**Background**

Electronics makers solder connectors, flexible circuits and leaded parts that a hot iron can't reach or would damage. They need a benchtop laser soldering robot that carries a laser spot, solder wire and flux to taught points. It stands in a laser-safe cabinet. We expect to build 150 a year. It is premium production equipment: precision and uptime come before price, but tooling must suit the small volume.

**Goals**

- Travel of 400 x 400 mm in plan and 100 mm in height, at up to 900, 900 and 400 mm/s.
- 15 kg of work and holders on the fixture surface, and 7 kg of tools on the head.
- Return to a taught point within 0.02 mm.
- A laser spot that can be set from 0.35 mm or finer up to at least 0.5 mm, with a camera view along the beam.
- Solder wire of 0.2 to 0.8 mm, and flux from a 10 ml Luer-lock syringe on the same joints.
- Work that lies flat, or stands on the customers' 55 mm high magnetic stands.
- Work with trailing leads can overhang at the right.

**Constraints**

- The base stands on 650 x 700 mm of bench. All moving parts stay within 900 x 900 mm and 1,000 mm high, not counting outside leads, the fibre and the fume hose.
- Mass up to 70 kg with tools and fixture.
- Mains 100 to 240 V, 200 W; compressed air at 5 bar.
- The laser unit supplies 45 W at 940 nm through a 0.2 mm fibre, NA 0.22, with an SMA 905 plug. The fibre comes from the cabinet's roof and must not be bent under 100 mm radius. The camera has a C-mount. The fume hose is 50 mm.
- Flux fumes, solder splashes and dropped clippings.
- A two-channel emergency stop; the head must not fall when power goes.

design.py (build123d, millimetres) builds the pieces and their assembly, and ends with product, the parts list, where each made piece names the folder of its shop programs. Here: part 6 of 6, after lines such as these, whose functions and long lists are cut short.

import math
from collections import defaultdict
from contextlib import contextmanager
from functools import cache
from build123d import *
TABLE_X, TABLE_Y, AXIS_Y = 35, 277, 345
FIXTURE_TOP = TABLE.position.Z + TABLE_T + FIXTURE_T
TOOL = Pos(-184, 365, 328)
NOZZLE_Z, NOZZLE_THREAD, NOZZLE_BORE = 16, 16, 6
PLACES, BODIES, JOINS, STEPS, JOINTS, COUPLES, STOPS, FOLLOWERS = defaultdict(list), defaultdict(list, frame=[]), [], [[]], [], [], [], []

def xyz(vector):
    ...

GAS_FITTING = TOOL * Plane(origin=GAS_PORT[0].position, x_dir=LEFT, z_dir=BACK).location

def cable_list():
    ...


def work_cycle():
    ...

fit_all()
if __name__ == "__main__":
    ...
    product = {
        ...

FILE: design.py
        "drives": [  # a stepper's force is that at low speed, and falls toward its top speed
            {"joint": "X", "by": ["Motor-1", "Rotor-1"], "rated": 100, "peak": 115, "speed": 900},  # 1.15 N m on a pulley of 60 mm a turn
            {"joint": "Y", "by": ["Motor-2", "Rotor-2"], "rated": 100, "peak": 115, "speed": 900},
            {"joint": "Z", "by": ["Z motor-1", "Z rotor-1"], "rated": 200, "peak": 235, "speed": 400, "brake": True},  # 0.5 N m on a lead of 12 mm, at 90 %
            {"joint": "feed roller", "by": ["Feed motor-1", "Feed motor shaft-1"], "rated": 0.15, "peak": 0.2, "speed": 410},  # 50 mm of wire a second
            {"joint": "syringe", "by": ["Cylinder-1", "Cylinder rods-1"], "rated": 42, "peak": 56, "speed": 300},  # bore 12 at 5 bar
        ],
        "tools": [{"on": "Tool plate-1", "at": xyz(TOOL.position), "payload_kg": 7}, {"on": "Fixture plate-1", "at": [TABLE_X, TABLE_Y, FIXTURE_TOP], "payload_kg": 15}],
        # Mains 100-240 V, 4 A: inlet with switch and fuse -> supply; the earths of both go to the stud on the pan.
        # 24 V, 8.8 A: supply -> controller (fuse 10 A) -> a resettable fuse each for fan, lamp (an output), safety relay, valves and the sockets (1 A).
        # 24 V for the drives, 7.6 A at most: controller -> safety relay's delayed contact -> soft-start resistor and its bypass relay -> drivers 1 to 4
        # -> feed motor (0.35 A a phase), Z (1.8 A), Y and X motor (2.4 A); and -> Z brake, by a fuse and an output. The processor reads this rail back.
        # 24 V for the valves: fuse -> safety relay's first instant contact -> four valves (an output each). The second instant contact is the laser's permit.
        # Two stop channels run from the safety relay through the stop button (top front socket), the cabinet's door switch (middle socket) and the pendant's
        # stop or its bridge plug (lowest socket). When either opens, laser and flux go off and the syringe rises at once; the processor ramps X, Y and Z down,
        # and after 0.5 s the drives lose their supply and the brake is shut. The relay watches for cross shorts and welded contacts, and only the start button resets it.
        # The sockets' ten 24 V inputs reach the processor through optocouplers.
        # 5 V, 2 A and 3.3 V: the controller's regulators -> its processor, the keypad, the X, Y, Z and wire encoders (a counter input each),
        # three home sensors and two reed switches (an input each).
        # Laser and camera: the laser unit, in a cabinet of its own, by the fibre and the lead in the spiral wrap; its signals by the middle front socket.
        # Air: first inlet, 5 bar -> valve 1 (down) and valve 2 (up, open without current) -> speed valves -> cylinder; -> valve 3 -> throttle elbow -> nozzle.
        # Second inlet, 1 to 3 bar from the shop's regulator -> valve 4 -> syringe.
        "cables": cable_list(),
        "beside": ["Switch box-1", "Stop button-1", "Start button-1"],
        "order": STEPS[0],
        "show": work_cycle(),
        "spec": {"grams": 58500, "volts": 230, "watts": 200,
                 "flows": [{"of": "air", "bar": 0.2, "in": xyz((GAS_FITTING * Pos(-12, 0, 8)).position), "out": xyz((TOOL * Pos(0, 0, NOZZLE_Z + 2)).position), "bore": 1}]},
    }
